We build robot arms and sell them through automation dealers. Their customers, small machine shops and test laboratories, want a six-axis collaborative arm for the bench, complete with camera and tool changer.

1. It carries 6 kg, tooling included, with the load's centre up to 75 mm from the tool flange. Its reach is 924 mm from the shoulder to the last axis.
2. Every joint can run at 180°/s. The arm repeats a position to ±0.05 mm.
3. It works beside people: it stops on contact and holds its pose when power fails.
4. With camera and air lines fitted, the base turns ±160°, and the tool turns 170° about its own axis without the camera touching the wrist.
5. It carries our 29 mm square camera with C-mount lens, a 96 mm ring light and a pneumatic tool changer. The camera looks along the tool.
6. The tool flange is ISO 9409-1-50-4-M6. The foot fits our stands: four M8 on a 132 mm circle, and two 8 mm dowels 120 mm apart on a line 10 mm off centre.
7. On a bench it uses M6 slot nuts on a 200 mm square, and takes at most 250 × 250 mm, cables apart.
8. One cable brings 48 V DC (300 W mean, 20 A peak), EtherCAT and two stop lines from a separate control box.
9. The arm is sealed to IP66 and works from -5 to 55 °C. Camera and light need not be sealed.
10. The whole delivery, without the control box, weighs at most 30 kg, so that two people can lift it.
11. A dealer can exchange any joint with hand tools.
12. We need 1,000 a year.

We have machining, sheet metal, welding, printing, finishing and electronics assembly. Suppliers cover castings, forgings, extrusions, plastic and rubber mouldings, springs, cut foam and drive components.

**Design reasoning**

**Design decisions**

1. **Load cases come first, because the shoulder and the first wrist set the gear sizes.** The reach divides into 425 mm of upper arm, 393 mm of forearm and 106 mm of wrist. The worst pose is not the straight one. With the first wrist bent so that the tool points outward, the load's centre lies √(106² + 177.6²) = 207 mm from that wrist's axis, and 818 + 207 = 1,025 mm from the shoulder's.
   - Shoulder: load 6 × 9.81 × 1.025 = 60 N m. The arm beyond it, budgeted at 11.3 kg centred 0.60 m out, adds 67 N m: 127 N m in all.
   - Elbow: 57 N m by the same sum.
   - First wrist: 6 × 9.81 × 0.207 = 12.2 N m, plus 1.3 N m for the last joint and tool head: 13.5 N m.

2. **Two joint modules, three of each.** One size throughout would be simplest to stock. But I budget 4.3 kg for a large module and 1.4 kg for a small one, so large wrists would add 3 × 2.9 × 9.81 × 0.85 = 73 N m and take the shoulder to 200 N m, over its 140 N m lasting rating. A third size would suit the elbow better, but the large module does that job with margin and spares dealers another part to stock. The large housing is 116 mm across, the small one 77 mm.

3. **Strain wave gears, not planetary ones.** Three arc minutes of planetary backlash would be 0.9 mm at 1,025 mm, against a target of ±0.05 mm. The gears are size 25 (140 N m lasting, 204 peak) and size 14 (14 and 36), each bought as a unit with its crossed roller bearing. With the flexspline fixed the ratio is 101, so 180°/s needs 3,030 rpm.
   - The large motor's 1.85 N m × 101 = 187 N m still gives 140 at 75 % efficiency. The small one's 0.3 × 101 = 30 N m is ample.
   - Spring-applied brakes hold 2.5 × 101 = 252 N m and 0.32 × 101 = 32 N m, so every joint holds its load without power.
   - One encoder reads the rotor, another the output. Their difference and the motor current reveal contact without a torque sensor.

4. **The gear, not a long chain of parts, centres the rotor.** The bearing retainer is a press fit in the flexspline's brim, and its bearing seat is bored true to that pilot. The front bearing locates the rotor both ways, with shims at its snap rings. A wave spring loads the rear one.

5. **One joint between all modules and links.** A spigot enters a lip and seats on a ledge, a dowel clocks it, and sixteen radial countersunk screws hold it: M4 on the large size, M2.5 on the small. Axial bolts that a key can reach would have to stand outside the 116 mm barrel. At 204 N m each M4 takes 204 / (16 × 0.052) = 245 N; where the same moment bends the joint, as at the foot, the outermost take twice that. A silicone band covers the screws, and sliding it aside is all that a dealer needs to reach them.

6. **Links beside each other, cast hollow.** The forearm runs 130.5 mm to the side of the upper arm, which leaves 130.5 − 58 − 41 = 31.5 mm between them when the elbow folds. The upper arm narrows to 90 mm with a 4.5 mm wall. 204 N m bends it to 204,000 / 24,600 = 8 MPa, so strength does not set the wall. A tube with two separate ends would add two joints to align.

7. **A foot for the stands, a plate for the bench.** The 132 mm bolt circle cannot meet slot nuts 200 mm apart, so a 220 × 220 × 15 mm plate joins them. The M8 bolts are loaded most when the arm reaches out along a diagonal of their pattern, 132 mm long: 204 / 0.132 = 1.5 kN on one bolt.

8. **The camera stands beside the wrist and looks down past the flange.** Camera and lens are 94 mm long. Hung under their bracket they would reach 98 mm below the flange, 51 mm past the changer's coupling face. Standing on a post, the lens ends 3 mm below the flange and looks through a window in the bracket and the ring light. The price is wrist travel: the post meets the second wrist's housing, which leaves the last joint −86° to +176°.

9. **Power inside, air outside.** Seven harness sections lead from the foot to the tool, through the links and the joints' output tubes, whose bores are 14 and 8 mm. One 4 mm air tube beside the wrists' 4.1 mm bundle already exceeds 8 mm. The three air tubes therefore run in an outside sleeve with the leads of camera and ring light, tied twice to each link, with loops at wrists, elbow and base. The changer's signal lead hangs free. The controller then limits the base to ±180°, the shoulder to −130° to +70° and the first two wrists to −180° to +90°, all from the rest pose.

10. **Seals and heat.** Each module has three lip seals round its gear. Spigot O-rings of 1.5 mm are squeezed to 1.2 mm, and the 3 mm foam under caps and foot cover to 2 mm, with metal seats setting the gap. A soft pad takes each drive board's heat into its aluminium cap.

**Making, at 1,000 arms a year**

- Foot, links and housings: A356, gravity die cast. A steel core can leave the open foot downward; links and housings need sand cores. Mating faces carry 1.2 mm for machining.
- Caps: A380, pressure die cast, 2.2 mm wall with 1.5° of draft; 3,000 of each size justify the dies.
- Output flanges (7075), output tubes (304), rotor shafts (42CrMo4), retainers, tool head, tool flange and changer adapter (6061): turned, then milled or drilled where needed.
- Bands: moulded silicone. Status lens: moulded polycarbonate.
- Foot cover: laser-cut sheet. Gaskets: cut on steel-rule dies.
- Drive, encoder and tool boards: our own electronics assembly.
- Plate and camera bracket: milled. Camera post and block: sawn from flat bar.
- Bought: gears, motors, brakes, bearings, seals, encoder rings, connectors and tooling units.

**Assembly and service**

1. Shrink the stator into the warmed housing.
2. Build shaft, rotor, bearings, retainer and gear as one cartridge, and insert it from the output end. Tighten the gear screws crosswise while turning the rotor.
3. Add the output flange with its tube; then, from behind, brake, encoder rings and boards.
4. Close the foot, bolt it down, and add modules and links outward, plugging in the harness and stretching each band on before the next piece.
5. Fit the caps, slide the bands over the screws, test for leaks, calibrate, then mount the tooling and sleeve.
6. To exchange a joint, first rest the arm on blocks at both sides of it, since at the base joint 11.3 + 4.3 = 15.6 kg come free, tooling apart, and disconnect the control box, whose battery feeds the arm when the supply is off. Then open its cap, unplug the harness, cut the ties of its two grommets so that it can be drawn out, slide the bands aside and undo the radial screws at both ends. Calibrate again.

**Check against the brief**

- Payload: not yet assured. The joint torques suffice by calculation, with the load's centre within 10 mm of the tool's axis. Shoulder 127 of 140 N m, first wrist 13.5 of 14. These margins are thin, and the masses are a budget: a tenth more arm mass takes the shoulder to 134. Before release the sums must be redone with weighed parts; a joint that then exceeds its rating needs a larger gear or a lighter arm beyond it. With the load's centre at 150 mm, I estimate only 4.7 kg.
- Reach: met, 425 + 393 + 106 = 924 mm.
- Speed: 180°/s is the design speed, for use with nobody in reach; to be tested under load.
- Repeatability: to be tested.
- Contact stop: to be tested, but at full speed it would come too late: the shoulder alone swings the load at 3.14 × 1.025 = 3.2 m/s, and 6 kg then strike with 31 J. With people in reach the controller therefore holds every point of arm and load to 0.25 m/s, at which the load alone strikes with 6 × 0.25² / 2 = 0.19 J, to which the moving arm adds. It lifts this limit only while a door switch or scanner, wired to the control box, shows that nobody is there; either must stand far enough out that the arm has slowed before anyone comes within reach. Under the limit a wide swing of the shoulder alone takes up to 3.2 / 0.25 = 13 times as long, and one with elbow and first wrist turning along, otherwise 3.14 × (1.025 + 0.600 + 0.207) = 5.8 m/s, up to 23 times. Before release, force and pressure must be measured at that speed, also on a hand between the folding links, and the limit lowered where they are too high. Holding without power: met by the brake torques above.
- Base travel: ±180° allowed; the slack of sleeve and signal lead is to be tested at both limits. The base loop reaches about 550 mm from the base's axis, so the bench must be clear there.
- Tool rotation: met for the camera, 190° (−50° to +140°) clear of both other wrists at every angle of the second. Beyond that, and where the tool folds back to the forearm, the controller's collision model stops the arm before its parts meet. The sleeve's slack at the wrists is to be tested.
- Camera, light and changer: met. The 29 mm camera and 96 mm light share an axis parallel to the tool's, 97 mm beside it; the changer sits on the tool's own.
- Flange, foot and bench patterns: met, with four M6 on 50 mm round a 31.5 mm recess, four M8 on 132 mm with 8 mm dowels 120 mm apart and 10 mm off centre, and M6 on a 200 mm square. Footprint: met, 220 × 220 mm of 250 × 250.
- Supply: one cable brings 48 V, EtherCAT and both stop lines, as asked; the power drawn is to be tested. Lifting the full load with shoulder, elbow and first wrist all at full speed takes (127 + 57 + 13.5) × 3.14 / 0.75 = 830 W before motor losses, close to the 960 W peak, so the controller sums the drives' supply currents and slows such moves to stay within 20 A. The 300 W mean isn't shown, and must be worked out for the heaviest work cycle.
- IP66 and temperature: to be tested. Drives cut their current back when hot, so lasting torque at 55 °C is the doubt. They now allow housings 80 °C, which can burn a hand: beside people that limit must come down, and the torque left be worked out.
- Mass: met on the budget, about 24 of 30 kg.
- Joint exchange: hand tools suffice; to be tried with a dealer.
- Volume: the processes suit 1,000 a year.

design.py (build123d, millimetres) builds the pieces and their assembly, and ends with product, the parts list, where each made piece names the folder of its shop programs. Its other words: bodies: what moves as one, the first standing still; joins: how the copies of a body hold; joints: a tree, each at 0 in the pose drawn; couples: gears, screws, belts and cables; cables: drawn only; order: each copy with the way it comes from, and how far; show: about six seconds of the product at work; stands: false if it is held, hung or bolted down; mounted: what a wall, door or bench holds; yearly: how many are made in a year; spec: the ratings, loads, sizes and flows of such a product; drives: what moves each axis; tools: tool points with their payload; unit: two parts of one bought reducer or screw; tolerances: datums, sizes and fits that matter, by piece. Part 1 of 3:

FILE: design.py
"""Six-axis collaborative arm, 6 kg payload and 924 mm reach, on its bench plate, with camera and tool changer."""
from dataclasses import dataclass
from functools import cache
from math import acos, atan2, cos, degrees, pi, radians, sin, sqrt, tan
from types import SimpleNamespace as Sizes

from build123d import *


# ---------------------------------------------------------------- axes and pose
SHOULDER_HEIGHT, SHOULDER_OFFSET = 167.5, 144.8
UPPER_ARM_LENGTH, FOREARM_LENGTH, FOREARM_OFFSET = 425, 393, 130.5
WRIST_OFFSET, FLANGE_OFFSET = 106, 102.6
POSE = (0, 29, -118, 1, -90, 0)  # J1 to J6, from the arm stretched upright
TRAVEL = (360, 360, 165, 360, 360, 360)  # each way, with a bare flange
CAMERA_SWING = (-86, 176)  # of J6 from its pose: all that the camera's post leaves of a turn, from one flank of wrist 2's housing round to the other
# The controller's limits while the tool's sleeve is tied on, from the pose; elbow and wrist 3 need none
SLEEVE_SWING = {"base": (-180, 180), "shoulder": (-130, 70), "wrist 1": (-180, 90), "wrist 2": (-180, 90)}
SPEED, PAYLOAD = 180, 6
RATIO = 101  # 200 and 202 teeth, flexspline fixed

# ---------------------------------------------------------------- common to all joints
SLANT, COLLAR_SLANT = 15, 12  # of the seam under each cap, and of the ledge of the cap's collar
COLLAR_PROUD, RECESS_DEPTH = 1.2, 0.6
CAP_WALL, CAP_DRAFT, CAP_CROWN = 2.2, 1.5, 1
HEAT_PAD, HEAT_PAD_GAP = 6, 5  # free and squeezed
SEAM_GAP = 0.8
GASKET, GASKET_GAP = 3, 2  # closed-cell EPDM foam, free and squeezed
SEAL_WASHER = 1  # under each cap screw
BAND_GAP, BAND_STRETCH = 0.5, 0.01
LEDGE_DEPTH = 2.2  # under a lip's shoulder
ORING, GLAND_WIDTH, GLAND_DEPTH, ORING_STRETCH = 1.5, 2, 1.2, 0.02
PLAY, PILOT_PLAY, GEAR_PLAY, PRESS, BEARING_PRESS, SEAL_PRESS = 0.04, 0.02, 0.01, 0.04, 0.01, 0.2  # on diameters
FLATS_PLAY, BRAKE_FLOAT = 0.08, 1
RING_PLAY = 0.15  # at the retaining rings that have no shim
SHIM = 0.5  # at each snap ring of the rotor's locating bearing, chosen to leave 0.02 of play at most
BRIM = Sizes(recess=2.1, pilot=1.4, press=0.03)  # the flexspline's bore, and the retainer's pilot in it
STATOR_LEDGE = 0.8
LEAD_IN = 0.4
STOCK = 1.2  # machining allowance on castings
PILLAR_ANGLES = (36, 120, -120, -36)
BOARD, BOARD_SPACING, PILLAR_AF, PILLAR_STUD = 1.6, 7, 4, 4
SENSOR, AIR_GAP = 0.9, 0.5  # an encoder chip's height, and its gap to the ring
LEAD_ANGLE, BRAKE_ANGLE = 152, -152  # where the motor's and the brake's leads rise
PITCH = {2: 0.4, 2.5: 0.45, 3: 0.5, 4: 0.7, 5: 0.8, 6: 1, 8: 1.25}
CLEAR = {2.5: 2.9, 3: 3.4, 4: 4.5, 6: 6.6, 8: 8.4}
HEAD = {2.5: 4.5, 3: 5.5, 4: 7, 6: 10, 8: 13}  # ISO 4762
KEY = {2.5: 2, 3: 2.5, 4: 3, 6: 5, 8: 6}


@dataclass
class SnapRing:
    """A retaining ring without lugs, type SW or SB, and the depth of its groove."""
    thick: float
    width: float
    groove: float


@dataclass
class Scale:
    """An encoder ring's two magnetic tracks, whose radii follow from the pole width of the chip that reads them."""
    chip: str
    pole: float
    pairs: int
    apart: float

    @property
    def chip_r(self):
        return self.pairs * self.pole / pi - self.apart / 2

    @property
    def inner_r(self):
        return round(self.chip_r - self.apart / 2 - 1.4, 1)

    @property
    def outer_r(self):
        return round(self.chip_r + self.apart / 2 + 1.5, 1)


class Large:
    """J1 to J3. The origin is where the neck's axis (+x) meets the joint's; the cap is at +z, the output at -z."""
    name = "Large"
    r, top, seam, end, neck = 58, 72, 44, -71, 62
    mate = neck - SHOULDER_OFFSET  # shoulder of the piece that the output carries
    blend, crotch, collar, cap_edge = 22, 3.5, 8, 10
    recess = Sizes(tip=(-31, 15), tip_r=2.5, back=-27)
    cap_screw = Sizes(d=3, r=51, near=(52, -52), far=(130, -130), short=22, long=40, head=66)
    lip_r = 56.5
    # everything from here on lies inside
    wall, spigot_r, ledge_r, ledge, brow = 4, 52, 44, 7, 7.5
    lock = Sizes(d=4, length=12, count=16, thread=8.8, z=5.6)
    dowel = Sizes(d=3, length=8, r=47.4)
    land_r, hollow_r, hollow_z, hub_r, hub_z = 50, 39.5, -71, 19, -81
    gear = Sizes(size=25, r=55, ring_r=42.5, race_r=45, cup_r=30.5, front=-65, ring=-55, brim=-34.3, back=-31, hub=-50)
    gear_screw = Sizes(d=4, length=35, r=51, count=12, first=15)
    output_screw = Sizes(d=4, length=25, r=38.5, count=16, first=0)
    seal, shaft_seal, tip_seal = Sizes(r=56, width=5), Sizes(r=22.5, width=5), Sizes(r=16, width=4)
    gear_oring = Sizes(r=33, cord=1.3, width=1.8, depth=1)
    retainer_z, retainer_hub_r, floor = -27, 25, -12
    shaft = Sizes(r=15, bore_r=10, tip_r=12, nose_r=13, shoulder_r=16.5, collar_r=22, flat=0.75, groove=0.55, clip=1.2, end=46)
    bearing = Sizes(name="6806", r=21, width=7, inner=SnapRing(1.5, 2.3, 0.5), outer=SnapRing(1.5, 2.3, 0.6))
    motor = Sizes(r=42.5, gap_r=26, rotor_r=20, front=-20, back=6, turns=5.5, slots=18, poles=16, torque=1.85, constant=0.14, shrink=0.1)
    web, web_z = 7, 24
    brake = Sizes(r=35.5, height=16, screw=3, screw_r=32, screw_length=22, torque=2.5)
    tube = Sizes(r=8.5, bore_r=7)
    tube_bearing = Sizes(name="6703", r=11.5, width=4, outer=SnapRing(1.2, 1.75, 0.4))
    motor_scale, output_scale = Scale("iC-MU150", 1.5, 64, 3.6), Scale("iC-MU200", 2, 32, 4)
    pillar_r, pillar, board_r = 41, 27, 48
    grommet, heat_pad = Sizes(r=7.5, grip_r=1.9, x=44.5), Sizes(r=11, at=(-20.5, -11.5))
    rated, peak = 140, 204
    wire = Sizes(power=2.2, phase=2.2, brake=1, height=2.6)  # AWG 16; height in the plugs
    grams = Sizes(stator=520, rotor=150, cam=190, flexspline=150, ring=190, inner=440, outer=400, brake=370, disc=40)


class Small:
    """J4 to J6, laid out like the large joint."""
    name = "Small"
    r, top, seam, end, neck = 38.5, 54, 29.5, -55, 43
    mate = neck - WRIST_OFFSET
    blend, crotch, collar, cap_edge = 15, 4, 6.5, 7
    recess = Sizes(tip=(-19, 9), tip_r=2.2, back=-17)
    cap_screw = Sizes(d=2.5, r=32.3, near=(55, -55), far=(180,), short=20, long=35, head=48)
    lip_r = 37
    # everything from here on lies inside
    wall, spigot_r, ledge_r, ledge, brow = 3.5, 33, 26, 6, 5
    lock = Sizes(d=2.5, length=8, count=16, thread=4.9, z=4)
    dowel = Sizes(d=2, length=6, r=28.7)
    land_r, hollow_r, hollow_z, hub_r, hub_z = 31, 25.3, -54, 13.5, -62
    gear = Sizes(size=14, r=35, ring_r=25, race_r=27, cup_r=17.5, front=-50, ring=-43, brim=-29.8, back=-26.5, hub=-38)
    gear_screw = Sizes(d=3, length=25, r=32, count=8, first=22.5)
    output_screw = Sizes(d=3, length=16, r=22, count=8, first=0)
    seal, shaft_seal, tip_seal = Sizes(r=36, width=4), Sizes(r=15, width=4), Sizes(r=10.5, width=4)
    gear_oring = Sizes(r=18.75, cord=0.6, width=0.85, depth=0.45)
    retainer_z, retainer_hub_r, floor = -23, 16.5, -11
    shaft = Sizes(r=10, bore_r=6, tip_r=7.5, nose_r=8.5, shoulder_r=11, collar_r=13.5, flat=0.75, groove=0.4, clip=1, end=29)
    bearing = Sizes(name="6704", r=13.5, width=4, inner=SnapRing(1.2, 1.75, 0.4), outer=SnapRing(1.2, 1.75, 0.4))
    motor = Sizes(r=25, gap_r=15.5, rotor_r=12, front=-18, back=-4, turns=4, slots=12, poles=10, torque=0.3, constant=0.12, shrink=0.07)
    web, web_z = 6, 10
    brake = Sizes(r=21.5, height=13, screw=2.5, screw_r=18.5, screw_length=20, torque=0.32)
    tube = Sizes(r=5, bore_r=4)
    tube_bearing = Sizes(name="6700", r=7.5, width=4, outer=SnapRing(1, 1.3, 0.3))
    motor_scale, output_scale = Scale("iC-MU200", 2, 32, 4), Scale("iC-MU", 1.28, 32, 3.6)
    pillar_r, pillar, board_r = 25.5, 24, 31
    grommet, heat_pad = Sizes(r=5, grip_r=1.5, x=28.5), Sizes(r=5.5, at=(-11, 6))
    rated, peak = 14, 36
    wire = Sizes(power=1.4, phase=1.4, brake=1, height=1.8)  # AWG 20
    grams = Sizes(stator=105, rotor=30, cam=45, flexspline=40, ring=48, inner=115, outer=150, brake=95, disc=12)


# ---------------------------------------------------------------- foot, links, tool end
PLATE = Sizes(side=220, thick=15, screw_at=100, screw=16, sunk=6.5, corner=2, edge=0.8)
FOOT = Sizes(r=75, rim=24, waist=(62.5, 54), bolt_r=66, pocket_r=58.9, pocket_back=12, pocket_mouth=26, pocket_blend=5, floor_blend=2, draft=1.5,
             dowels=((-10, -60), (-10, 60)), dowel_d=8, dowel_depth=10, slot=8.5,
             gland_z=21, boss_r=17, boss_x=75.5, boss_draft=3, room_r=50, lobe_r=64, recess_r=69, recess=4.5, recess_corner=4.5, screw_at=(34, 51.5), pad=6.4)
COVER, MAIN_CABLE, GLAND_WASHER = 2.5, 13, 1.5
TERMINAL = Sizes(x=-8, poles=9, pitch=7.62, depth=16, height=18, ear=3, stud=12, stud_y=40, hood=24, tongue=7, barb=0.5)  # in the foot
EARTH = Sizes(r=54, angle=75, sunk=4, lug=0.8, reach=15)
ARM = Sizes(waist_r=45, waist=100, wall=4.5)
ELBOW = Sizes(r=41, x=65, step=0.5, cuff=9, flare=9, wall=4.5)
HEAD_END, HEAD_BORE_R, BUTTON_Z = -85, 23.5, -73.5  # tool head, along J6
BUTTON_ANGLES, SOCKET_ANGLES = (45, -45), (164, -164)
PORT_SEAT = (11.6, 0.6)  # the spot faces on which buttons and sockets seal
PORT_R = Small.r - PORT_SEAT[1]
FLANGE = Sizes(pilot_r=31.5, pilot=8.5, recess_r=15.75, recess=6.2, bolt_r=25, dish_r=15, screw_r=27.5)  # ISO 9409-1-50-4-M6
BEAD = Sizes(r=Small.r + 0.4, width=2.2)  # round the status light
HEAD_DOWEL = Sizes(d=4, length=10, r=32, angle=135)
LENS = Sizes(thick=1.5, sealant=0.3, windows=8, angle=26, inner_r=15.5, ring_r=21.5, screw_r=18.5)
CAMERA = Sizes(x=97, side=29, bottom=49, top=91, screws=(55, 78), angle=-45)  # from the flange face
BRACKET = Sizes(thick=4, light_r=48, light=23, light_screw_r=38, window_r=17)
POST = Sizes(x=61.5, thick=8, width=30, height=88, block_from=45, screws=18)
ADAPTER, CHANGER = 21, Sizes(r=22, height=22, screw_r=17, sunk=5)
CHANGER_DOWEL = Sizes(d=3, length=8, r=16)
SIGNAL = Sizes(length=26, width=24, screws=12, sunk=2, lid=2, lid_screws=9)
UNIT_SEAM = 0.4  # between the covers and bodies of the bought units on the tool
CAMERA_PLUG, AIR_TUBE, AIR_FITTING = 18, 4, Sizes(thread=5, length=3.5, height=4)
GROMMET_TIE = Sizes(nose=1.3, bite=0.2, thick=0.8, low=-5.3, high=-3.5)


# ---------------------------------------------------------------- sketches and holes that recur
def outline(*corners, plane=Plane.XZ):
    """A closed outline on a plane; a third number rounds that corner."""
    with BuildSketch(plane) as sketch:
        with BuildLine():
            Polyline([c[:2] for c in corners], close=True)
        make_face()
        for x, y, radius in (c for c in corners if len(c) == 3):
            fillet(sketch.vertices().sort_by_distance((x, y, 0))[0], radius)
    return sketch.sketch


def turned(*corners, mode=Mode.ADD):
    """Revolves an outline of (radius, z) about z."""
    return revolve(outline(*corners), Axis.Z, mode=mode)


def ring(inner, outer, z0, z1, mode=Mode.ADD):
    return turned((inner, z0), (outer, z0), (outer, z1), (inner, z1), mode=mode)


def polar(r, angle, z=0):
    return Vector(r * cos(radians(angle)), r * sin(radians(angle)), z)


def spaced(count, first=None):
    return [(180 / count if first is None else first) + 360 / count * k for k in range(count)]


def from_above(r, angles, z):
    return [Pos(polar(r, a, z)) for a in angles]


def from_below(r, angles, z):
    return [Pos(polar(r, a, z)) * FLIP for a in angles]


def radial(r, angles, z):
    return [Rot(0, 0, a) * Pos(r, 0, z) * Rot(0, 90, 0) for a in angles]


def along_neck(x):
    return Pos(x, 0, 0) * Rot(0, 90, 0)


FLIP = Rot(180, 0, 0)
STANDING = (Align.CENTER, Align.CENTER, Align.MIN)


@dataclass
class Holes:
    """Like holes. Each place is a mouth, with z out of the metal; depth is that of the full diameter or the thread."""
    places: list
    d: float
    depth: float
    kind: str = "drill"  # or "ream", "tap"
    sink: float = 0
    counterbore: tuple = ()
    fine_pitch: float = 0

    @property
    def pitch(self):
        return self.fine_pitch or PITCH[self.d]

    @property
    def drill(self):
        """Diameter of the drill, and how deep its point goes."""
        if self.kind == "tap":
            d, depth = self.d - self.pitch, self.depth + 2 * self.pitch
        elif self.kind == "ream":
            d, depth = round(self.d - 0.1, 1), self.depth + 0.6
        else:
            d, depth = self.d, self.depth
        return round(d, 2), depth + d / 2 / tan(radians(59))

    def section(self):
        r, (d, point) = self.d / 2, self.drill
        wall = [(r, -self.depth)]
        if self.kind != "drill":
            wall += [(d / 2, -self.depth), (d / 2, d / 2 / tan(radians(59)) - point)]
        mouth = [(r, 0.2)]
        if self.sink:
            mouth = [(self.sink / 2 + 0.2, 0.2), (r, r - self.sink / 2)]
        if self.counterbore:
            wide, deep = self.counterbore
            mouth = [(wide / 2, 0.2), (wide / 2, -deep), (r, -deep)]
        return outline((0, 0.2), *mouth, *wall, (0, -point))


def drill(groups):
    for holes in groups.values():
        cutter = Solid.revolve(holes.section().face(), 360, Axis.Z)
        add([cutter.moved(place) for place in holes.places], mode=Mode.SUBTRACT)


# Modules and links all meet alike: a spigot enters a lip and seats on its ledge, a dowel clocks it,
# and radial screws under the band hold it, in blind threads. The O-ring seals on the ledge, and passes the screws' holes
# without touching the bore. z = 0 is the lip's shoulder, and the spigot comes from +z
def band_width(s):
    return s.end - s.mate - BAND_GAP


def lock_places(s, r):
    return radial(r, spaced(s.lock.count), s.lock.z)


def lip_corners(s, z=0):
    """From the shoulder over the lip to the ledge."""
    top = z + band_width(s)
    return [(s.lip_r, z), (s.lip_r, top), (s.spigot_r + LEAD_IN, top), (s.spigot_r, top - LEAD_IN), (s.spigot_r, z - LEDGE_DEPTH)]


def spigot_corners(s, z=0):
    """From the end face over the O-ring's step to the spigot's diameter."""
    r, step, roof = s.spigot_r - PLAY / 2, s.spigot_r - GLAND_WIDTH, z - LEDGE_DEPTH + GLAND_DEPTH
    return [(step, z - LEDGE_DEPTH), (step, roof), (r - 0.3, roof), (r, roof + 0.3)]


def lip_section(s, stock):
    """The lip; with stock, the ring that is cast for it."""
    if stock:
        top, ledge = band_width(s) + stock, stock - LEDGE_DEPTH
        corners = [(s.lip_r, -LEDGE_DEPTH), (s.lip_r, 0), (s.lip_r + stock, 0), (s.lip_r + stock - 0.4, top), (s.spigot_r - stock, top + 0.3),
                   (s.spigot_r - stock - 0.5, ledge, 1.5), (s.ledge_r, ledge), (s.ledge_r, -LEDGE_DEPTH)]
    else:
        corners = [(s.lip_r, -LEDGE_DEPTH), *lip_corners(s)]
    return outline(*corners)


def lip(s, frame, stock=0):
    add(Solid.make_cylinder(s.spigot_r, LEDGE_DEPTH + 1).moved(frame * Pos(0, 0, -LEDGE_DEPTH)), mode=Mode.SUBTRACT)
    add(Solid.revolve(lip_section(s, stock).face(), 360, Axis.Z).moved(frame))


def lip_holes(s, frame):
    return {"lock screws": Holes([frame * p for p in lock_places(s, s.lip_r)], CLEAR[s.lock.d], s.lip_r - s.spigot_r + 0.5, sink=2.24 * s.lock.d + 0.4),
            "dowel seat": Holes([frame * Pos(0, s.dowel.r, -LEDGE_DEPTH)], s.dowel.d, s.dowel.length / 2, "ream")}


def spigot_holes(s, *frames):
    return {"lock threads": Holes([f * p for f in frames for p in lock_places(s, s.spigot_r)], s.lock.d, s.lock.thread, "tap"),
            "dowel hole": Holes([f * Pos(0, s.dowel.r, -LEDGE_DEPTH) * FLIP for f in frames], s.dowel.d + 0.1, s.dowel.length / 2 + 0.5, "ream")}


# ---------------------------------------------------------------- housing, cap, band
def seam_plane(s, above=0):
    return Plane((0, 0, s.seam), x_dir=(cos(radians(SLANT)), 0, sin(radians(SLANT))), z_dir=(-sin(radians(SLANT)), 0, cos(radians(SLANT)))).offset(above)


def cap_angles(s):
    return s.cap_screw.near + s.cap_screw.far


def cap_seats(s):
    """The middles of the spot faces on which the cap's bosses stand."""
    return [p + (0, 0, round(s.seam + p.X * tan(radians(SLANT)) - 1.6, 1)) for p in (polar(s.cap_screw.r, a) for a in cap_angles(s))]


@cache
def tee(s):
    """Barrel and neck of one diameter. Their blend is tight in the crotch and widens toward the flanks."""
    def reach(w):
        return w + s.blend + (s.crotch - s.blend) * w / s.r

    far = 2 * s.r
    with BuildPart() as barrel:
        ring(0, s.r, s.end, s.top)
        extrude(outline((0, -s.blend), (far, -reach(far)), (far, reach(far)), (0, s.blend)), far, both=True, mode=Mode.SUBTRACT)
    with BuildPart() as neck:
        with BuildSketch(Plane(along_neck(0))):
            Circle(s.r)
        extrude(amount=s.neck)
        extrude(outline((s.blend, 0), (reach(far), -far), (reach(far), far)), far, both=True, mode=Mode.INTERSECT)
    skin = [*barrel.faces().filter_by(GeomType.CYLINDER), *barrel.faces().filter_by(Axis.Z),
            *neck.faces().filter_by(GeomType.CYLINDER), *neck.faces().filter_by(Axis.X)]
    quarter = (1, sqrt(0.5), 1)
    for side in (s.r, -s.r):
        flank = [Edge.make_line((0, side, -s.blend), (0, side, s.blend))]
        for up in (1, -1):
            poles = [[(w, y, up * reach(w)), (w, y, up * w), (reach(w), y, up * w)] for w, y in ((s.r, 0), (s.r, side), (0, side))]
            skin.append(Face.make_bezier_surface(poles, [[a * b for b in quarter] for a in quarter]))
            flank.append(Edge.make_bezier(*poles[-1], weights=list(quarter)))
        skin.append(Face(Wire(flank)))
    return Solid(Shell(skin))


@cache
def housing_skin(s, stock=0):
    """The housing's outside, as one solid."""
    body, (tip_x, tip_z), slope = tee(s), s.recess.tip, tan(radians(SLANT))
    with BuildPart() as recess:
        with BuildSketch(Plane.XZ):
            with BuildLine():
                back = -s.r - 1
                upper = Line((back, tip_z + s.recess.tip_r + (back - tip_x) * slope), (tip_x, tip_z + s.recess.tip_r))
                tip = JernArc(upper @ 1, upper % 1, s.recess.tip_r, -155)
                lower = TangentArc(tip @ 1, (back, s.recess.back), tangent=tip % 1)
                Line(lower @ 1, upper @ 0)
            make_face()
        extrude(amount=s.r, both=True)
        turned((0, s.recess.back), (s.r + 0.3, s.recess.back), (s.r - RECESS_DEPTH, tip_z + 5), (0, tip_z + 5), mode=Mode.SUBTRACT)
    with BuildPart() as skin:
        add(body)
        split(bisect_by=seam_plane(s, stock), keep=Keep.BOTTOM)
        add(recess.part, mode=Mode.SUBTRACT)
        if stock:
            ring(0, s.r, s.end - stock, s.end)
    return skin.part


def boss_plan(s, spread):
    """The bosses of the cap screws, each run out into the wall."""
    with BuildSketch() as plan:
        with Locations([Rot(0, 0, a) * Pos(s.cap_screw.r + 10, 0) for a in cap_angles(s)]):
            SlotCenterToCenter(20, HEAD[s.cap_screw.d] + spread)
    return plan.sketch


def pad_r(s):
    """The face behind the motor's pot, on which brake and pillars stand."""
    return s.cap_screw.r - HEAD[s.cap_screw.d] / 2 - 2.6


def rear_bearing_z(s):
    return s.web_z - 4 - s.bearing.width


@cache
def housing_room(s, stock=0):
    """The cored room: round the motor's pot, behind it, and through the neck"""
    inside, pot_r, ledge_x = s.r - s.wall, s.motor.r + s.wall, s.neck - LEDGE_DEPTH - s.ledge
    with BuildPart() as neck:
        revolve(outline((0, 0), (s.neck, 0), (s.neck, s.ledge_r), (ledge_x, s.ledge_r), (ledge_x - 3, inside - 1), (0, inside - 1)), Axis.X)
        turned((0, s.end), (s.r + 0.2, s.end), (s.r + 0.2, s.floor + 3), (pot_r + 3, s.floor + 3), (pot_r + 3, s.top), (0, s.top), mode=Mode.SUBTRACT)
        split(bisect_by=seam_plane(s, -s.brow), keep=Keep.BOTTOM)
    with BuildPart() as room:
        turned((pot_r, s.floor, 2), (inside, s.floor, 2), (inside, s.top), (0, s.top), (0, s.web_z + stock),
               (pad_r(s), s.web_z + stock), (pad_r(s), s.web_z - 0.5), (pot_r, s.web_z - 1.5))
        add(neck.part)
        extrude(Pos(0, 0, s.floor) * boss_plan(s, 4.5) & Pos(0, 0, s.floor) * Face(Wire.make_circle(inside + 2)), s.top - s.floor, mode=Mode.SUBTRACT)
        with BuildSketch(Plane.XY.offset(s.motor.back + 3)):  # window for the motor's leads
            with Locations(Rot(0, 0, LEAD_ANGLE) * Pos((s.brake.r + pot_r) / 2, 0)):
                RectangleRounded(pot_r - s.brake.r + 4, 6 * s.wire.phase, 2)
        extrude(amount=s.web_z - s.motor.back)
    return room.part


def seal_shoulder(s):
    return s.end + 0.5 + s.seal.width


def retainer_step_r(s):
    """The step that carries the O-ring between retainer and housing, inside the gear's screws."""
    return s.motor.r + 0.5


def housing_bore(s, stock=0):
    """Seats of output seal, gear, O-ring, stator and rear bearing, and the room round the end windings, all cut from the output end"""
    hub_r, hub_z, coil_r = s.bearing.r + 3, rear_bearing_z(s), s.motor.r - STATOR_LEDGE
    gland_r, roof = retainer_step_r(s) + GLAND_WIDTH, s.retainer_z + GLAND_DEPTH
    mouth = [(s.gear.r - stock, s.end - stock)]
    cut = [(s.gear.r, s.retainer_z), (s.motor.r, s.retainer_z), (s.motor.r, s.motor.back), (coil_r, s.motor.back)]
    seat = [(s.bearing.r, hub_z), (s.bearing.r, s.web_z - 2.5), (s.bearing.r - 2, s.web_z - 2.5)]
    if not stock:
        mouth = [(s.seal.r + LEAD_IN, s.end), (s.seal.r, s.end + LEAD_IN), (s.seal.r, seal_shoulder(s)), (s.gear.r + 0.3, seal_shoulder(s)), (s.gear.r, seal_shoulder(s) + 0.3)]
        cut[1:2] = [(gland_r, s.retainer_z), (gland_r, roof), (s.motor.r + LEAD_IN, roof), (s.motor.r, roof + LEAD_IN)]
        cut += [(coil_r, hub_z), (coil_r - STOCK, hub_z)]
        seat[:1] = [(s.bearing.r + LEAD_IN, hub_z), (s.bearing.r, hub_z + LEAD_IN)]
    cored = [(coil_r - STOCK, s.web_z - s.web, 1.5), (hub_r, s.web_z - s.web, 1.5), (hub_r, hub_z - stock)]
    return [(0, s.end - stock), *mouth, *((r - stock, z - stock, *[1.5] * bool(stock and r == s.gear.r)) for r, z in cut), *cored, *((r - stock, z - stock) for r, z in seat),
            (s.bearing.r - 2 - stock, s.web_z + 2), (0, s.web_z + 2)]


def housing_holes(s):
    screw, through = s.gear_screw, s.web + 1.2
    return {"gear threads": Holes(from_below(screw.r, spaced(screw.count, screw.first), s.retainer_z), screw.d, 2 * screw.d + 1.2, "tap"),
            "brake threads": Holes(from_above(s.brake.screw_r, spaced(3, 0), s.web_z), s.brake.screw, through, "tap"),
            "pillar threads": Holes(from_above(s.pillar_r, PILLAR_ANGLES, s.web_z), 2.5, PILLAR_STUD + 1, "tap"),
            "cap threads": Holes([Pos(p + (0, 0, 3)) for p in cap_seats(s)], s.cap_screw.d, 11.5, "tap", counterbore=(HEAD[s.cap_screw.d] + 0.5, 3)),
            **lip_holes(s, along_neck(s.neck))}


def make_housing(s, stock=0):
    """T-shaped joint housing; with stock, its casting."""
    skin, room = housing_skin(s, stock), housing_room(s, stock)
    with BuildPart() as housing:
        add(skin)
        add(room, mode=Mode.SUBTRACT)
        lip(s, along_neck(s.neck), stock)
        turned(*housing_bore(s, stock), mode=Mode.SUBTRACT)
        if not stock:
            drill(housing_holes(s))
    return housing.part


def cap_section(s, inset):
    low = s.seam - s.r * tan(radians(SLANT)) - 5
    r, top = s.r - inset, s.top - inset
    with BuildSketch(Plane.XZ) as section:
        with BuildLine():
            edge = (r - (top - CAP_CROWN - low) * tan(radians(CAP_DRAFT)), top - CAP_CROWN)
            Polyline((0, top), (0, low), (r, low), edge)
            TangentArc((0, top), edge, tangent=(1, 0))
        make_face()
        fillet(section.vertices().sort_by_distance((*edge, 0))[0], s.cap_edge - inset)
    return section.sketch


@cache
def cap_skin(s):
    """The dome, and the collar along its rim, which is widest at the back."""
    low, r = s.seam - s.r * tan(radians(SLANT)) - 2, s.r + COLLAR_PROUD
    with BuildPart() as skin:
        turned((0, low), (r + 0.3, low), (r + 0.3 - (s.top - low) * tan(radians(1)), s.top), (0, s.top))
        split(bisect_by=Plane(Pos(0, 0, s.seam + s.collar) * Rot(0, -COLLAR_SLANT, 0)), keep=Keep.BOTTOM)
        fillet(skin.faces().filter_by(GeomType.PLANE).sort_by(Axis.Z)[-1].edges(), COLLAR_PROUD)
        revolve(cap_section(s, 0), Axis.Z)
    return skin.part


@cache
def cap_room(s):
    """A boss reaches down to the pad that takes the drive board's heat, and a rebate in the rim holds the gasket"""
    with BuildPart() as rebate:
        ring(0, s.r - 0.2, 0, s.top)
        split(bisect_by=seam_plane(s, GASKET_GAP), keep=Keep.BOTTOM)
    with BuildPart() as room:
        revolve(cap_section(s, CAP_WALL), Axis.Z)
        for ends in zip((Pos(0, 0, 10) * boss_plan(s, 2.4)).faces(), (Pos(0, 0, s.top) * boss_plan(s, 5.6)).faces()):
            loft(ends, mode=Mode.SUBTRACT)
        with Locations(heat_pad_place(s) * Pos(0, 0, HEAT_PAD_GAP)):
            Cone(s.heat_pad.r, s.heat_pad.r + 2, 5, align=STANDING, mode=Mode.SUBTRACT)
        add(rebate.part)
    return room.part


def cap_feet(s):
    """They locate the cap and limit the gasket's squeeze"""
    with BuildPart() as feet:
        with Locations(cap_seats(s)):
            Cone(HEAD[s.cap_screw.d] / 2 - 0.1, HEAD[s.cap_screw.d] / 2, 5, align=STANDING)
    return feet.part


def washer_seats(s):
    return from_above(s.cap_screw.r, cap_angles(s), s.cap_screw.head - SEAL_WASHER)


def cap_screw_wells(s):
    """Notches in the cap's rounded edge, each with a seat for the screw's sealing washer."""
    screw = s.cap_screw
    with BuildPart() as wells:
        with BuildSketch(Plane.XY.offset(screw.head)):
            with Locations([Rot(0, 0, a) * Pos(screw.r + 5, 0) for a in cap_angles(s)]):
                SlotCenterToCenter(10, HEAD[screw.d] + 1.5)
        extrude(amount=s.top - screw.head, taper=-3)
        with Locations(washer_seats(s)):
            Cone(HEAD[screw.d] / 2 + 0.5, HEAD[screw.d] / 2 + 0.6, SEAL_WASHER, align=STANDING)
    return wells.part


def cap_holes(s):
    return {f"screw {k}": Holes([mouth], CLEAR[s.cap_screw.d], mouth.position.Z - foot.Z + 0.3) for k, (mouth, foot) in enumerate(zip(washer_seats(s), cap_seats(s)), 1)}


def make_cap(s):
    skin, room, feet, wells = cap_skin(s), cap_room(s), cap_feet(s), cap_screw_wells(s)
    with BuildPart() as cap:
        add(skin)
        add(room, mode=Mode.SUBTRACT)
        split(bisect_by=seam_plane(s, SEAM_GAP), keep=Keep.TOP)
        add(feet)
        add(wells, mode=Mode.SUBTRACT)
        drill(cap_holes(s))
    return cap.part


def gasket_place(s):
    """Centred in the cap's rebate."""
    return seam_plane(s).location * Pos(GASKET_GAP / 2 * tan(radians(SLANT)), 0)


def make_cap_gasket(s):
    """Flat, as it lies on the slanted seam"""
    stretch, ear_r = 1 / cos(radians(SLANT)), HEAD[s.cap_screw.d] / 2 + 3.5
    ears = [Pos(p.X * stretch, p.Y) * Rot(0, 0, a) for p, a in zip(cap_seats(s), cap_angles(s))]
    with BuildPart() as gasket:
        with BuildSketch() as plan:
            Ellipse((s.r - 0.4) * stretch, s.r - 0.4)
            Ellipse((s.r - s.wall - 0.2) * stretch, s.r - s.wall - 0.2, mode=Mode.SUBTRACT)
            with Locations(ears):
                Circle(ear_r)
            fillet([v for v in plan.vertices() if any(abs((v.center() - ear.position).length - ear_r) < 0.01 for ear in ears)], 1.5)
            with Locations(ears):
                Circle(HEAD[s.cap_screw.d] / 2 + 0.35, mode=Mode.SUBTRACT)
        extrude(plan.sketch, GASKET)
    return gasket.part


def band_bore_r(s):
    return round(s.lip_r * (1 - BAND_STRETCH), 1)


def make_band(s):
    with BuildPart() as band:
        turned((band_bore_r(s), 0), (s.r, 0, 0.5), (s.r, band_width(s), 0.5), (band_bore_r(s), band_width(s)))
    return band.part


# ---------------------------------------------------------------- plate and foot
FOOT_TOP = SHOULDER_HEIGHT + Large.mate
FOOT_SEAT = FOOT.rim - 1  # spot faces under the four bolts
PLATE_SCREWS = [Pos(x * PLATE.screw_at, y * PLATE.screw_at, PLATE.thick) for x in (1, -1) for y in (1, -1)]
COVER_SCREWS = [(i * x, j * y) for x, y in (FOOT.screw_at, FOOT.screw_at[::-1]) for i in (1, -1) for j in (1, -1)]
FOOT_REBATE = FOOT.recess + GASKET_GAP
TERMINAL_STUDS = [Pos(TERMINAL.x, side * TERMINAL.stud_y) for side in (1, -1)]
EARTH_SEAT = Rot(0, 0, EARTH.angle) * Pos(EARTH.r, 0, FOOT_REBATE + EARTH.sunk) * FLIP


def plate_holes():
    return {"bench screws": Holes(PLATE_SCREWS, CLEAR[6], PLATE.thick + 0.3, counterbore=(11, PLATE.sunk)),
            "foot threads": Holes(from_above(FOOT.bolt_r, spaced(4), PLATE.thick), 8, PLATE.thick + 2.6, "tap"),
            "dowel seats": Holes([Pos(*p, PLATE.thick) for p in FOOT.dowels], FOOT.dowel_d, 9, "ream")}


def plate_plan():
    with BuildSketch() as plan:
        Rectangle(PLATE.side, PLATE.side)
        chamfer(plan.vertices(), PLATE.corner)
    return plan.sketch


def make_bench_plate():
    with BuildPart() as plate:
        extrude(plate_plan(), PLATE.thick)
        chamfer(plate.edges().group_by(Axis.Z)[-1], PLATE.edge)
        drill(plate_holes())
    return plate.part


def foot_flare(inset=0, bottom=0):
    rim_r = FOOT.r - FOOT.rim * tan(radians(FOOT.draft))
    with BuildSketch(Plane.XZ) as section:
        with BuildLine():
            top, step = (Large.r - inset, FOOT_TOP), (rim_r - 0.6 - inset, FOOT.rim)
            Polyline(top, (0, FOOT_TOP), (0, bottom), (FOOT.r - inset - bottom * tan(radians(FOOT.draft)), bottom), (rim_r - inset, FOOT.rim), step)
            ThreePointArc(step, (FOOT.waist[0] - inset, FOOT.waist[1]), top)
        make_face()
    return section.sketch


def foot_recess_plan(inset=0, pads=False):
    """The cover's recess, which dodges the four bolts and two dowels. The gasket's rebate in it leaves a pad under each pair of screws, on which the cover seats."""
    near, far = FOOT.screw_at
    with BuildSketch() as plan:
        Circle(FOOT.recess_r - FOOT.recess_corner)
        with PolarLocations(FOOT.bolt_r, 4, 45):
            Circle(8 + FOOT.recess_corner, mode=Mode.SUBTRACT)
        with Locations(*FOOT.dowels):
            Circle(6.5 + FOOT.recess_corner, mode=Mode.SUBTRACT)
        if pads:
            with PolarLocations((far + near) / sqrt(2), 4, 45):
                SlotCenterToCenter((far - near) * sqrt(2), FOOT.pad + 2 * FOOT.recess_corner, rotation=90, mode=Mode.SUBTRACT)
        offset(amount=FOOT.recess_corner - inset)
    return plan.sketch


@cache
def foot_room():
    """Cored from below, with lobes between the bolt pockets"""
    low, ceiling = -2 * STOCK, FOOT_TOP - LEDGE_DEPTH - Large.ledge
    with BuildPart() as room:
        for z, width in ((low, 46), (ceiling, 40)):
            with BuildSketch(Plane.XY.offset(z)):
                Rectangle(2 * FOOT.r, width)
        loft()
        revolve(foot_flare(FOOT.r - FOOT.lobe_r, low), Axis.Z, mode=Mode.INTERSECT)
        turned((0, low), (FOOT.room_r + 0.5, low), (FOOT.room_r - 2, ceiling, 3), (Large.ledge_r + 0.3, ceiling),
               (Large.ledge_r, FOOT_TOP - LEDGE_DEPTH), (0, FOOT_TOP - LEDGE_DEPTH))
    return room.part


def foot_holes():
    mouth = FOOT.rim + FOOT.floor_blend
    return {"bolt holes": Holes(from_above(FOOT.bolt_r, spaced(4), mouth), CLEAR[8], mouth + 0.3, counterbore=(14, mouth - FOOT_SEAT)),
            "cover threads": Holes([Pos(*p, FOOT.recess) * FLIP for p in COVER_SCREWS], 3, 7, "tap"),
            "earth thread": Holes([EARTH_SEAT * Pos(0, 0, EARTH.sunk)], 4, EARTH.sunk + 8.5, "tap", counterbore=(12, EARTH.sunk)),
            "locating hole": Holes([Pos(*FOOT.dowels[0]) * FLIP], FOOT.dowel_d + 0.02, FOOT.dowel_depth, "ream"),
            "gland thread": Holes(radial(FOOT.boss_x, [0], FOOT.gland_z), 20, 19, "tap", fine_pitch=1.5),
            **lip_holes(Large, Pos(0, 0, FOOT_TOP))}


def foot_slot_plan():
    with BuildSketch() as plan:
        with Locations(FOOT.dowels[1]):
            SlotOverall(FOOT.slot + 0.5, FOOT.dowel_d + 0.04, rotation=90)
    return plan.sketch


def make_foot(stock=0):
    room, lean = foot_room(), (FOOT_TOP - FOOT.rim) * tan(radians(1.1))
    boss, taper = FOOT.boss_x - FOOT.room_r, tan(radians(FOOT.boss_draft))
    with BuildPart() as pockets:
        for angle in spaced(4):
            ends = []
            for z, more in ((FOOT.rim, 0), (FOOT_TOP, 2)):
                back, mouth = FOOT.pocket_back + more, FOOT.pocket_mouth + more
                ends.append(Rot(0, 0, angle) * outline((56, -back), (FOOT.r, -mouth), (FOOT.r, mouth), (56, back), plane=Plane.XY.offset(z)))
            loft(ends)
        turned((0, FOOT.rim), (FOOT.pocket_r, FOOT.rim), (FOOT.pocket_r - lean, FOOT_TOP), (0, FOOT_TOP), mode=Mode.SUBTRACT)
        fillet([edge for edge in pockets.edges() if (edge @ 0.5 - (0, 0, (FOOT.rim + FOOT_TOP) / 2)).length < FOOT.pocket_r], FOOT.pocket_blend)
        fillet([edge for edge in pockets.edges().group_by(Axis.Z)[0] if (edge @ 0.5 - (0, 0, FOOT.rim)).length < FOOT.r - 1], FOOT.floor_blend)
    with BuildPart() as foot:
        revolve(foot_flare(bottom=-stock), Axis.Z)
        with Locations(radial(FOOT.room_r, [0], FOOT.gland_z)):  # the gland's boss
            Cone(FOOT.boss_r + boss * taper, FOOT.boss_r - stock * taper, boss + stock, align=STANDING)
        add(room, mode=Mode.SUBTRACT)
        add(pockets.part, mode=Mode.SUBTRACT)
        lip(Large, Pos(0, 0, FOOT_TOP), stock)
        if not stock:
            extrude(foot_recess_plan(), FOOT.recess, mode=Mode.SUBTRACT)
            extrude(foot_recess_plan(pads=True), FOOT_REBATE, mode=Mode.SUBTRACT)
            extrude(foot_slot_plan(), FOOT.dowel_depth, mode=Mode.SUBTRACT)
            drill(foot_holes())
    return foot.part


def foot_cover_plan():
    with BuildSketch() as plan:
        add(foot_recess_plan(0.4))
        with Locations(COVER_SCREWS):
            Circle(CLEAR[3] / 2, mode=Mode.SUBTRACT)
    return plan.sketch


def make_foot_cover():
    with BuildPart() as cover:
        extrude(foot_cover_plan(), COVER)
        with Locations(TERMINAL_STUDS):
            Hole(3 / 2)
    return cover.part


def make_foot_gasket():
    with BuildPart() as gasket:
        extrude(foot_recess_plan(0.4, pads=True), GASKET)
        with BuildSketch():
            Circle(FOOT.lobe_r)
            Rectangle(2 * FOOT.r, 44, mode=Mode.INTERSECT)
            Circle(FOOT.room_r)
        extrude(amount=GASKET, mode=Mode.SUBTRACT)
    return gasket.part


def terminal_tongue(mode):
    """The plug's nose with its latch, or the room for them."""
    t = TERMINAL
    face, top = t.x - t.depth / 2, t.height - 5
    side = outline((face, 4), (face + t.tongue, 4), (face + t.tongue, top), (face + 5, top), (face + 2, top + t.barb), (face + 1.5, top), (face, top))
    extrude(side, t.poles * t.pitch / 2 - 1.5, both=True, mode=mode)


def make_terminal_block():
    """It stands on the cover, and takes the main cable's cores"""
    t = TERMINAL
    with BuildPart() as block:
        with Locations((t.x, 0)):
            Box(t.depth, t.poles * t.pitch, t.height, align=STANDING)
            Box(10, 2 * t.stud_y + 9, t.ear, align=STANDING)
        with Locations((t.x, 0, t.height)), GridLocations(0, t.pitch, 1, t.poles):
            Hole(2.2, 3)
        with Locations(TERMINAL_STUDS):
            Hole(CLEAR[3] / 2)
        terminal_tongue(Mode.SUBTRACT)
    return block.part


def make_terminal_plug():
    """It ends the harness, whose cores its hood clamps"""
    t = TERMINAL
    face, half = t.x - t.depth / 2, t.poles * t.pitch / 2
    side = [(face, half), (face - t.hood / 3, half), (face - t.hood, 7)]
    with BuildPart() as plug:
        extrude(outline(*side, *((x, -y) for x, y in side[::-1]), plane=Plane.XY.offset(1)), t.height - 2)
        terminal_tongue(Mode.ADD)
    return plug.part


def make_earth_lug():
    with BuildPart() as lug:
        Cylinder(4, EARTH.lug, align=STANDING)
        Box(EARTH.reach - 5, 4, EARTH.lug, align=(Align.MAX, Align.CENTER, Align.MIN))
        with Locations(Pos(0, 0, 2.3) * along_neck(-EARTH.reach)):
            Cylinder(2.2, 8, align=STANDING)
        Hole(4.3 / 2)
    return lug.part


# ---------------------------------------------------------------- upper arm and forearm
ARM_MATE = UPPER_ARM_LENGTH / 2 - Large.neck  # the upper arm lies along z, about its middle
ARM_ENDS = (Pos(0, 0, -ARM_MATE), FLIP * Pos(0, 0, -ARM_MATE))
ELBOW_MATE = Pos(0, 0, Large.mate)  # the forearm's origin is that of J3
WRIST_SEAT = Pos(FOREARM_LENGTH, 0, -FOREARM_OFFSET) * Rot(0, 180, 0)
WRIST_MATE = WRIST_SEAT * along_neck(Small.neck)


def link_end(s, stock, z=0):
    """The end of a link, from inside its spigot round to where its skin begins."""
    skin = z + band_width(s) + BAND_GAP
    if stock:
        end = z - LEDGE_DEPTH - stock
        return [(s.hollow_r, end), (s.spigot_r + stock, end), (s.spigot_r + stock, skin - stock - 0.3, 1.5), (s.r, skin - stock), (s.r, skin)]
    return [(s.hollow_r, z - LEDGE_DEPTH), *spigot_corners(s, z), (s.spigot_r - PLAY / 2, skin), (s.r, skin)]


def upper_arm_holes():
    return spigot_holes(Large, *ARM_ENDS)


def upper_arm_body(room, stock=0):
    """The upper arm's outside, or the room in it."""
    end, waist_r = link_end(Large, stock, -ARM_MATE), ARM.waist_r - room * ARM.wall
    if room:
        end = [end[0], (Large.hollow_r, end[-1][1] + 1), (Large.r - ARM.wall - 3, end[-1][1] + 10)]
    with BuildPart() as body:
        with BuildSketch(Plane.XZ):
            with BuildLine():
                Polyline((waist_r, -ARM.waist / 2), (waist_r, 0), (0, 0), (0, end[0][1]), *(c[:2] for c in end))
                TangentArc((waist_r, -ARM.waist / 2), end[-1], tangent=(0, -1))
            make_face()
            mirror(about=Plane.XZ)
        revolve(axis=Axis.Z)
    return body.part


def make_upper_arm():
    skin, room = upper_arm_body(False), upper_arm_body(True)
    with BuildPart() as arm:
        add(skin)
        add(room, mode=Mode.SUBTRACT)
        drill(upper_arm_holes())
    return arm.part


def elbow_sections(inset):
    """Sections that fan out round the inner corner, from the elbow's diameter to the forearm's."""
    inner, outer = -FOREARM_OFFSET + ELBOW.r - Large.mate, -FOREARM_OFFSET - ELBOW.r - Large.mate
    sections = []
    for angle in range(0, 91, 18):
        c, s = cos(radians(angle)), sin(radians(angle))
        a = Vector(ELBOW.x - (ELBOW.x - Large.r) * c, 0, Large.mate + inner * s)
        b = Vector(ELBOW.x - (ELBOW.x + Large.r) * c, 0, Large.mate + outer * s)
        with BuildSketch(Plane((a + b) / 2, x_dir=a - b, z_dir=(a - b).cross(Vector(0, 1, 0)))) as section:
            Ellipse((a - b).length / 2 - inset, Large.r * c * c + ELBOW.r * s * s - inset)
        sections.append(section.sketch)
    return sections


@cache
def forearm_body(inset=0, stock=0):
    """The forearm's outside, or with inset the room in it."""
    length, sections = FOREARM_LENGTH - Small.neck - ELBOW.x, elbow_sections(inset)
    end = link_end(Small, stock)
    if inset:
        end = [end[0], (Small.hollow_r, end[-1][1] + 1), (Small.r - inset, end[-1][1] + 10)]
    cuff_r, cuff = ELBOW.r - ELBOW.step - inset, length - ELBOW.cuff
    step = [] if inset else [(cuff_r, length - ELBOW.step)]
    tube = outline((0, end[0][1]), *end, (Small.r - inset, cuff - ELBOW.flare, 50), (cuff_r, cuff, 20), *step, (ELBOW.r - inset, length), (0, length))
    with BuildPart() as body:
        loft(sections)
        if inset:
            ledge_z = Large.mate - LEDGE_DEPTH - Large.ledge
            split(bisect_by=Plane.XY.offset(ledge_z), keep=Keep.BOTTOM)
            ring(0, Large.ledge_r, ledge_z - 1, Large.mate)
        add(Solid.revolve(tube.face(), 360, Axis.Z).moved(WRIST_MATE))
    return body.part


def forearm_holes():
    return {**lip_holes(Large, ELBOW_MATE), **spigot_holes(Small, WRIST_MATE)}


def make_forearm():
    skin, room = forearm_body(), forearm_body(ELBOW.wall)
    with BuildPart() as forearm:
        add(skin)
        add(room, mode=Mode.SUBTRACT)
        lip(Large, ELBOW_MATE)
        drill(forearm_holes())
    return forearm.part


# ---------------------------------------------------------------- tool head and flange (origin: that of J6; +x: the dowel)
HEAD_MATE = Pos(0, 0, Small.mate) * Rot(0, 0, 45)
TOOL_BOARD_Z = HEAD_END - LENS.sealant
LENS_Z = TOOL_BOARD_Z - LENS.thick

DISH_Z = TOOL_BOARD_Z - HEAT_PAD_GAP  # the floor that takes the tool board's heat, through a pad like the large joints'
TOOL_BOARD_ANGLES = (90, 180, 270)
HEAD_SCREW_SEAT = HEAD_END + 10
HEAD_DOWEL_PLACE = Pos(polar(HEAD_DOWEL.r, HEAD_DOWEL.angle, HEAD_END))
CLIP = Sizes(pillar=12, stud=8, thick=1, r=1.5, reach=6)  # squeezes the harness, on one of the board's screws
CLIP_FOOT = Pos(polar(LENS.screw_r, TOOL_BOARD_ANGLES[-1], TOOL_BOARD_Z + BOARD))


def tool_head_corners():
    return [(HEAD_BORE_R, HEAD_END + LEAD_IN), (HEAD_BORE_R + LEAD_IN, HEAD_END), (Small.r, HEAD_END), (Small.r, Small.mate),
            *lip_corners(Small, Small.mate), (HEAD_BORE_R, Small.mate - LEDGE_DEPTH)]


def tool_head_holes():
    ledge = Small.mate - LEDGE_DEPTH
    return {"flange screws": Holes(from_above(FLANGE.screw_r, spaced(4, 0), ledge), CLEAR[3], ledge - HEAD_END + 0.3, counterbore=(6, ledge - HEAD_SCREW_SEAT)),
            "port threads": Holes(radial(Small.r, BUTTON_ANGLES + SOCKET_ANGLES, BUTTON_Z), 8, 17, "tap", counterbore=PORT_SEAT, fine_pitch=1),
            "flange dowel": Holes([HEAD_DOWEL_PLACE * FLIP], HEAD_DOWEL.d + PILOT_PLAY, HEAD_DOWEL.length / 2 + 0.5, "ream"),
            **lip_holes(Small, HEAD_MATE)}


def make_tool_head():
    with BuildPart() as head:
        turned(*tool_head_corners())
        drill(tool_head_holes())
    return head.part


def lens_plan(play, reach):
    """A ring with a spoke to each window of the status light."""
    with BuildSketch() as plan:
        for angle in spaced(LENS.windows):
            Polygon(*(tuple(polar(r, angle + a))[:2] for r, a in ((4 * play, 0), (50, -LENS.angle / 2 + play), (50, LENS.angle / 2 - play))), align=None)
        Circle(reach, mode=Mode.INTERSECT)
        Circle(LENS.ring_r + 0.3 - play)
    return plan.sketch


def tool_flange_corners():
    face, r, pilot_r = -FLANGE_OFFSET, Small.r, HEAD_BORE_R - PLAY / 2
    return [(0, face + FLANGE.recess), (FLANGE.recess_r, face + FLANGE.recess), (FLANGE.recess_r, face + 1), (FLANGE.recess_r + 1, face),
            (FLANGE.pilot_r - 1, face), (FLANGE.pilot_r, face + 1), (FLANGE.pilot_r, face + FLANGE.pilot), (r - 2, face + FLANGE.pilot),
            (r, face + FLANGE.pilot + 2), (r, HEAD_END - BEAD.width - 0.4), (BEAD.r, HEAD_END - BEAD.width), (BEAD.r, HEAD_END),
            (pilot_r, HEAD_END), (pilot_r, HEAD_END + 2), (FLANGE.dish_r, HEAD_END + 2), (FLANGE.dish_r, DISH_Z), (0, DISH_Z)]


def tool_flange_holes():
    return {"tool threads": Holes(from_below(FLANGE.bolt_r, spaced(4), -FLANGE_OFFSET), 6, 10, "tap"),
            "tool dowel": Holes(from_below(FLANGE.bolt_r, [0], -FLANGE_OFFSET), 6, FLANGE.recess, "ream"),
            "head threads": Holes(from_above(FLANGE.screw_r, spaced(4, 0), HEAD_END), 3, 7, "tap"),
            "head dowel": Holes([HEAD_DOWEL_PLACE], HEAD_DOWEL.d, HEAD_DOWEL.length / 2, "ream"),
            "board threads": Holes(from_above(LENS.screw_r, TOOL_BOARD_ANGLES, LENS_Z), 2.5, 5.8, "tap")}


def make_tool_flange():
    with BuildPart() as flange:
        turned(*tool_flange_corners())
        extrude(Pos(0, 0, LENS_Z) * lens_plan(0, Small.r + 1), 5, mode=Mode.SUBTRACT)
        drill(tool_flange_holes())
    return flange.part


def make_status_lens():
    with BuildPart() as lens:
        extrude(lens_plan(0.25, BEAD.r - 0.2), LENS.thick)
        Hole(LENS.inner_r - 1)
        with Locations(from_above(LENS.screw_r, TOOL_BOARD_ANGLES, 0)):
            Hole(CLEAR[2.5] / 2)
    return lens.part


# ---------------------------------------------------------------- made pieces inside a joint, in the housing's coordinates
def front_bearing_z(s):
    """This bearing locates the rotor both ways, against the wave generator's thrust."""
    return s.retainer_z - 2 * s.bearing.outer.thick - s.bearing.width


def shaft_seal_z(s):
    return front_bearing_z(s) - SHIM - 2 * s.bearing.outer.thick - s.shaft_seal.width


def tip_z(s):
    """The rotor shaft's tip, and the back of the seal in the output flange that runs on it."""
    return s.gear.front - s.tip_seal.width


def tube_seat_z(s):
    return tip_z(s) - 1


def brim_r(s):
    return s.gear.race_r + 1.5


def cam_z(s):
    """The wave generator's front face."""
    return s.gear.front + 2 + s.shaft.clip


def tube_bearing_z(s):
    return s.shaft.end - 3 - s.tube_bearing.width


def tube_end(s):
    return s.shaft.end + 5


def encoder_board_z(s):
    return s.web_z + s.pillar


def drive_board_z(s):
    return encoder_board_z(s) + BOARD + BOARD_SPACING


def scale_z(s):
    return encoder_board_z(s) - SENSOR - AIR_GAP


def heat_pad_place(s):
    return Pos(*s.heat_pad.at, drive_board_z(s) + BOARD)


def grommet_places(s):
    return [Pos(x, 0, drive_board_z(s)) for x in (0, s.grommet.x)]


def snap_rings(s):
    """For each ring: the radius of its groove, its width from there, and the levels of its face toward the bearing and of its back."""
    b, t, front = s.bearing, s.tube_bearing, front_bearing_z(s) - SHIM
    nose, tail = cam_z(s) - RING_PLAY, tube_bearing_z(s) + t.width + RING_PLAY
    return {"nose": (s.shaft.nose_r - s.shaft.groove, 2.4, nose, nose - s.shaft.clip),
            "shaft": (s.shaft.r - b.inner.groove, b.inner.width, front, front - b.inner.thick),
            "retainer": (b.r + b.outer.groove, -b.outer.width, front, front - b.outer.thick),
            "tail": (t.r + t.outer.groove, -t.outer.width, tail, tail + t.outer.thick)}


def snap_groove(s, name):
    """Radius, from z, to z; its play lies toward the bearing."""
    r, _, face, back = snap_rings(s)[name]
    return (r, face - 0.1, back) if back > face else (r, back, face + 0.1)


def shims(s):
    """Outer radius, thickness and inner radius; each touches one ring of the bearing only."""
    shaft, retainer = (sum(snap_rings(s)[name][:2]) for name in ("shaft", "retainer"))
    return {"shaft": (shaft, SHIM, s.shaft.r + PLAY), "retainer": (s.bearing.r - PLAY, SHIM, retainer)}


def output_flange_corners(s):
    front, rim, pilot_r = s.mate - LEDGE_DEPTH, s.gear.front + 2, s.gear.ring_r + PILOT_PLAY / 2
    seal_r, clear_r, seat = s.tip_seal.r, s.shaft.tip_r + 1, tube_seat_z(s)
    return [(s.tube.bore_r + 0.3, s.hub_z + 0.7), (s.tube.bore_r + 1, s.hub_z), (s.hub_r, s.hub_z), (s.hub_r, s.hollow_z), (s.hollow_r, s.hollow_z),
            (s.hollow_r, front), *spigot_corners(s, s.mate), (s.spigot_r - PLAY / 2, s.end - BAND_GAP), (s.land_r, s.end - BAND_GAP),
            (s.land_r, rim - 1.5), (s.land_r - 0.6, rim), (pilot_r + LEAD_IN, rim), (pilot_r, rim - LEAD_IN), (pilot_r, s.gear.front),
            (seal_r + LEAD_IN, s.gear.front), (seal_r, s.gear.front - LEAD_IN), (seal_r, tip_z(s)), (clear_r, tip_z(s)), (clear_r, seat),
            (s.tube.r + LEAD_IN, seat), (s.tube.r, seat - LEAD_IN), (s.tube.r, s.hub_z + 1.5), (s.tube.bore_r + 0.3, s.hub_z + 1.5)]


def output_flange_holes(s):
    screw = s.output_screw
    return {"output screws": Holes(from_below(screw.r, spaced(screw.count, screw.first), s.hollow_z), CLEAR[screw.d], s.gear.front - s.hollow_z + 0.5),
            **spigot_holes(s, Pos(0, 0, s.mate))}


def head_room(s):
    """The radius that each output screw's head keeps free; in the large flange it scallops the spigot's wall."""
    return HEAD[s.output_screw.d] / 2 + 0.5


def make_output_flange(s):
    with BuildPart() as flange:
        turned(*output_flange_corners(s))
        with Locations(output_flange_holes(s)["output screws"].places):
            Cylinder(head_room(s), s.hollow_z - s.mate + LEDGE_DEPTH, align=STANDING, mode=Mode.SUBTRACT)
        drill(output_flange_holes(s))
    return flange.part


def output_tube_corners(s):
    r, bore, front, end = s.tube.r, s.tube.bore_r, s.hub_z + 1.5, tube_end(s)
    return [(bore, front + 0.3), (bore + 0.3, front), (r - 0.3, front), (r + PRESS / 2, front + 0.3), (r + PRESS / 2, tube_seat_z(s)),
            (r + BEARING_PRESS / 2, tube_seat_z(s)), (r + BEARING_PRESS / 2, end - 0.3), (r - 0.3, end), (bore + 0.3, end), (bore, end - 0.3)]


def make_output_tube(s):
    """Shields the harness from the rotor shaft, and brings the output's angle back to the encoder."""
    with BuildPart() as tube:
        turned(*output_tube_corners(s))
    return tube.part


def rotor_shaft_corners(s, grind=0):
    """From the tip over the nose to the tail, outside."""
    t, m, nose, nose_r = s.shaft, s.motor, s.gear.front + 0.5, s.shaft.nose_r + BEARING_PRESS / 2 + grind
    front, rear, r, tail = front_bearing_z(s) + s.bearing.width, rear_bearing_z(s), t.r + BEARING_PRESS / 2 + grind, t.r - PLAY / 2 + grind
    return [(t.tip_r - 0.5, tip_z(s)), (t.tip_r + grind, tip_z(s) + 1.5 + 3 * grind), (t.tip_r + grind, nose),
            (t.nose_r - LEAD_IN, nose), (nose_r, nose + LEAD_IN + grind), (nose_r, s.gear.hub), (t.r - 0.5, s.gear.hub), (r, s.gear.hub + 1.5 + 3 * grind),
            (r, front), (t.shoulder_r, front), (t.shoulder_r, m.front - 2), (t.collar_r, m.front - 2), (t.collar_r, m.front),
            (m.rotor_r - PLAY, m.front), (m.rotor_r - PLAY, m.back), (m.rotor_r - 0.5, m.back + 0.5), (t.shoulder_r, m.back + 0.5), (t.shoulder_r, rear),
            (r, rear), (r, s.web_z - 3), (tail, s.web_z - 2), (tail, t.end - LEAD_IN - grind), (t.r - PLAY / 2 - LEAD_IN, t.end)]


def shaft_flats(s):
    """Pairs of flats that drive the wave generator and the brake disc: half the size across, from z, to z."""
    return [(s.shaft.nose_r - s.shaft.flat, s.gear.front, s.gear.hub), (s.shaft.r - s.shaft.flat, s.web_z + 4, s.shaft.end + 0.5)]


def make_rotor_shaft(s):
    t, seat = s.shaft, s.tube_bearing.r
    with BuildPart() as shaft:
        turned(*rotor_shaft_corners(s), (seat + 0.3, t.end), (seat, t.end - 0.3), (seat, tube_bearing_z(s)), (t.bore_r, tube_bearing_z(s)), (t.bore_r, tip_z(s)))
        ring(t.r, *snap_groove(s, "nose"), mode=Mode.SUBTRACT)  # DIN 471
        ring(t.r + 1, *snap_groove(s, "shaft"), mode=Mode.SUBTRACT)
        ring(t.bore_r, *snap_groove(s, "tail"), mode=Mode.SUBTRACT)
        for half, z0, z1 in shaft_flats(s):
            with Locations((half + 5, 0, (z0 + z1) / 2), (-half - 5, 0, (z0 + z1) / 2)):
                Box(10, 2 * t.r, z1 - z0, mode=Mode.SUBTRACT)
    return shaft.part


def retainer_corners(s):
    """Inside and outside from the hub's end, then from the rear. The pilot sits tight in the flexspline's brim, and the bearing's seat
    is fine-bored true to it, so that the gear itself centres the wave generator. The rim stands clear of the housing."""
    b, seal, front, shoulder = s.bearing, s.shaft_seal, shaft_seal_z(s), front_bearing_z(s) + s.bearing.width
    pilot_r, pilot, mouth = brim_r(s) + BRIM.press / 2, s.gear.back - BRIM.pilot, front + seal.width
    r, step_r, inside, top = s.gear.r - 0.15, retainer_step_r(s), s.motor.r - STATOR_LEDGE, s.retainer_z + GLAND_DEPTH - 0.2
    seats = [(seal.r + LEAD_IN, front), (seal.r, front + LEAD_IN), (seal.r, mouth), (b.r + LEAD_IN, mouth), (b.r, mouth + LEAD_IN), (b.r, shoulder), (b.r - 1.2, shoulder)]
    hub = [(s.retainer_hub_r, front), (s.retainer_hub_r, pilot), (pilot_r - 0.3, pilot), (pilot_r, pilot + 0.3), (pilot_r, s.gear.back)]
    rim = [(step_r, top), (step_r, s.retainer_z), (r - LEAD_IN, s.retainer_z), (r, s.retainer_z - LEAD_IN), (r, s.gear.back)]
    return seats, hub, rim, [(inside, top), (inside, s.retainer_z), (b.r - 1.2, s.retainer_z)]


def retainer_holes(s):
    screw = s.gear_screw
    return {"gear screws": Holes(from_above(screw.r, spaced(screw.count, screw.first), s.retainer_z), CLEAR[screw.d], s.retainer_z - s.gear.back + 0.3)}


def make_bearing_retainer(s):
    seats, hub, rim, rear = retainer_corners(s)
    with BuildPart() as retainer:
        turned(*seats[::-1], *hub, *rim[::-1], *rear)
        ring(0, *snap_groove(s, "retainer"), mode=Mode.SUBTRACT)
        drill(retainer_holes(s))
    return retainer.part


def board_plan(s, hole_r):
    with BuildSketch() as plan:
        Circle(s.board_r)
        Circle(hole_r, mode=Mode.SUBTRACT)
        with Locations(from_above(s.cap_screw.r, cap_angles(s), 0)):
            Circle(HEAD[s.cap_screw.d] / 2 + 3.3, mode=Mode.SUBTRACT)
        with Locations((s.grommet.x, 0)):  # the harness rises here from the neck
            Circle(s.grommet.r, mode=Mode.SUBTRACT)
    return plan.sketch


def encoder_board_plan(s):
    return board_plan(s, s.tube.r + 2)


def drive_board_plan(s):
    return board_plan(s, s.grommet.r)


def make_joint_board(s, plan):
    with BuildPart() as board:
        extrude(plan, BOARD)
        with Locations(from_above(s.pillar_r, PILLAR_ANGLES, 0)):
            Hole(2.7 / 2)
    return board.part


def make_tool_board():
    with BuildPart() as board:
        ring(0, LENS.ring_r, 0, BOARD)
        with Locations(from_above(LENS.screw_r, TOOL_BOARD_ANGLES, 0)):
            Hole(2.7 / 2)
    return board.part


# ---------------------------------------------------------------- bought units inside a joint, in the housing's coordinates
def keyed_bore(r, flat, play=PILOT_PLAY):
    """The bore with two flats that sits on the rotor shaft."""
    with BuildSketch() as bore:
        Circle(r + play / 2)
        Rectangle(2 * (r - flat) + FLATS_PLAY, 3 * r, mode=Mode.INTERSECT)
    extrude(bore.sketch, 100, both=True, mode=Mode.SUBTRACT)


def screw_circle(screw):
    with PolarLocations(screw.r, screw.count, screw.first):
        Cylinder(CLEAR[screw.d] / 2, 200, mode=Mode.SUBTRACT)


def raceway(r, z0, z1, depth):
    middle = (z0 + z1) / 2
    return [(r, z0), (r, middle - depth), (r + depth, middle), (r, middle + depth), (r, z1)]
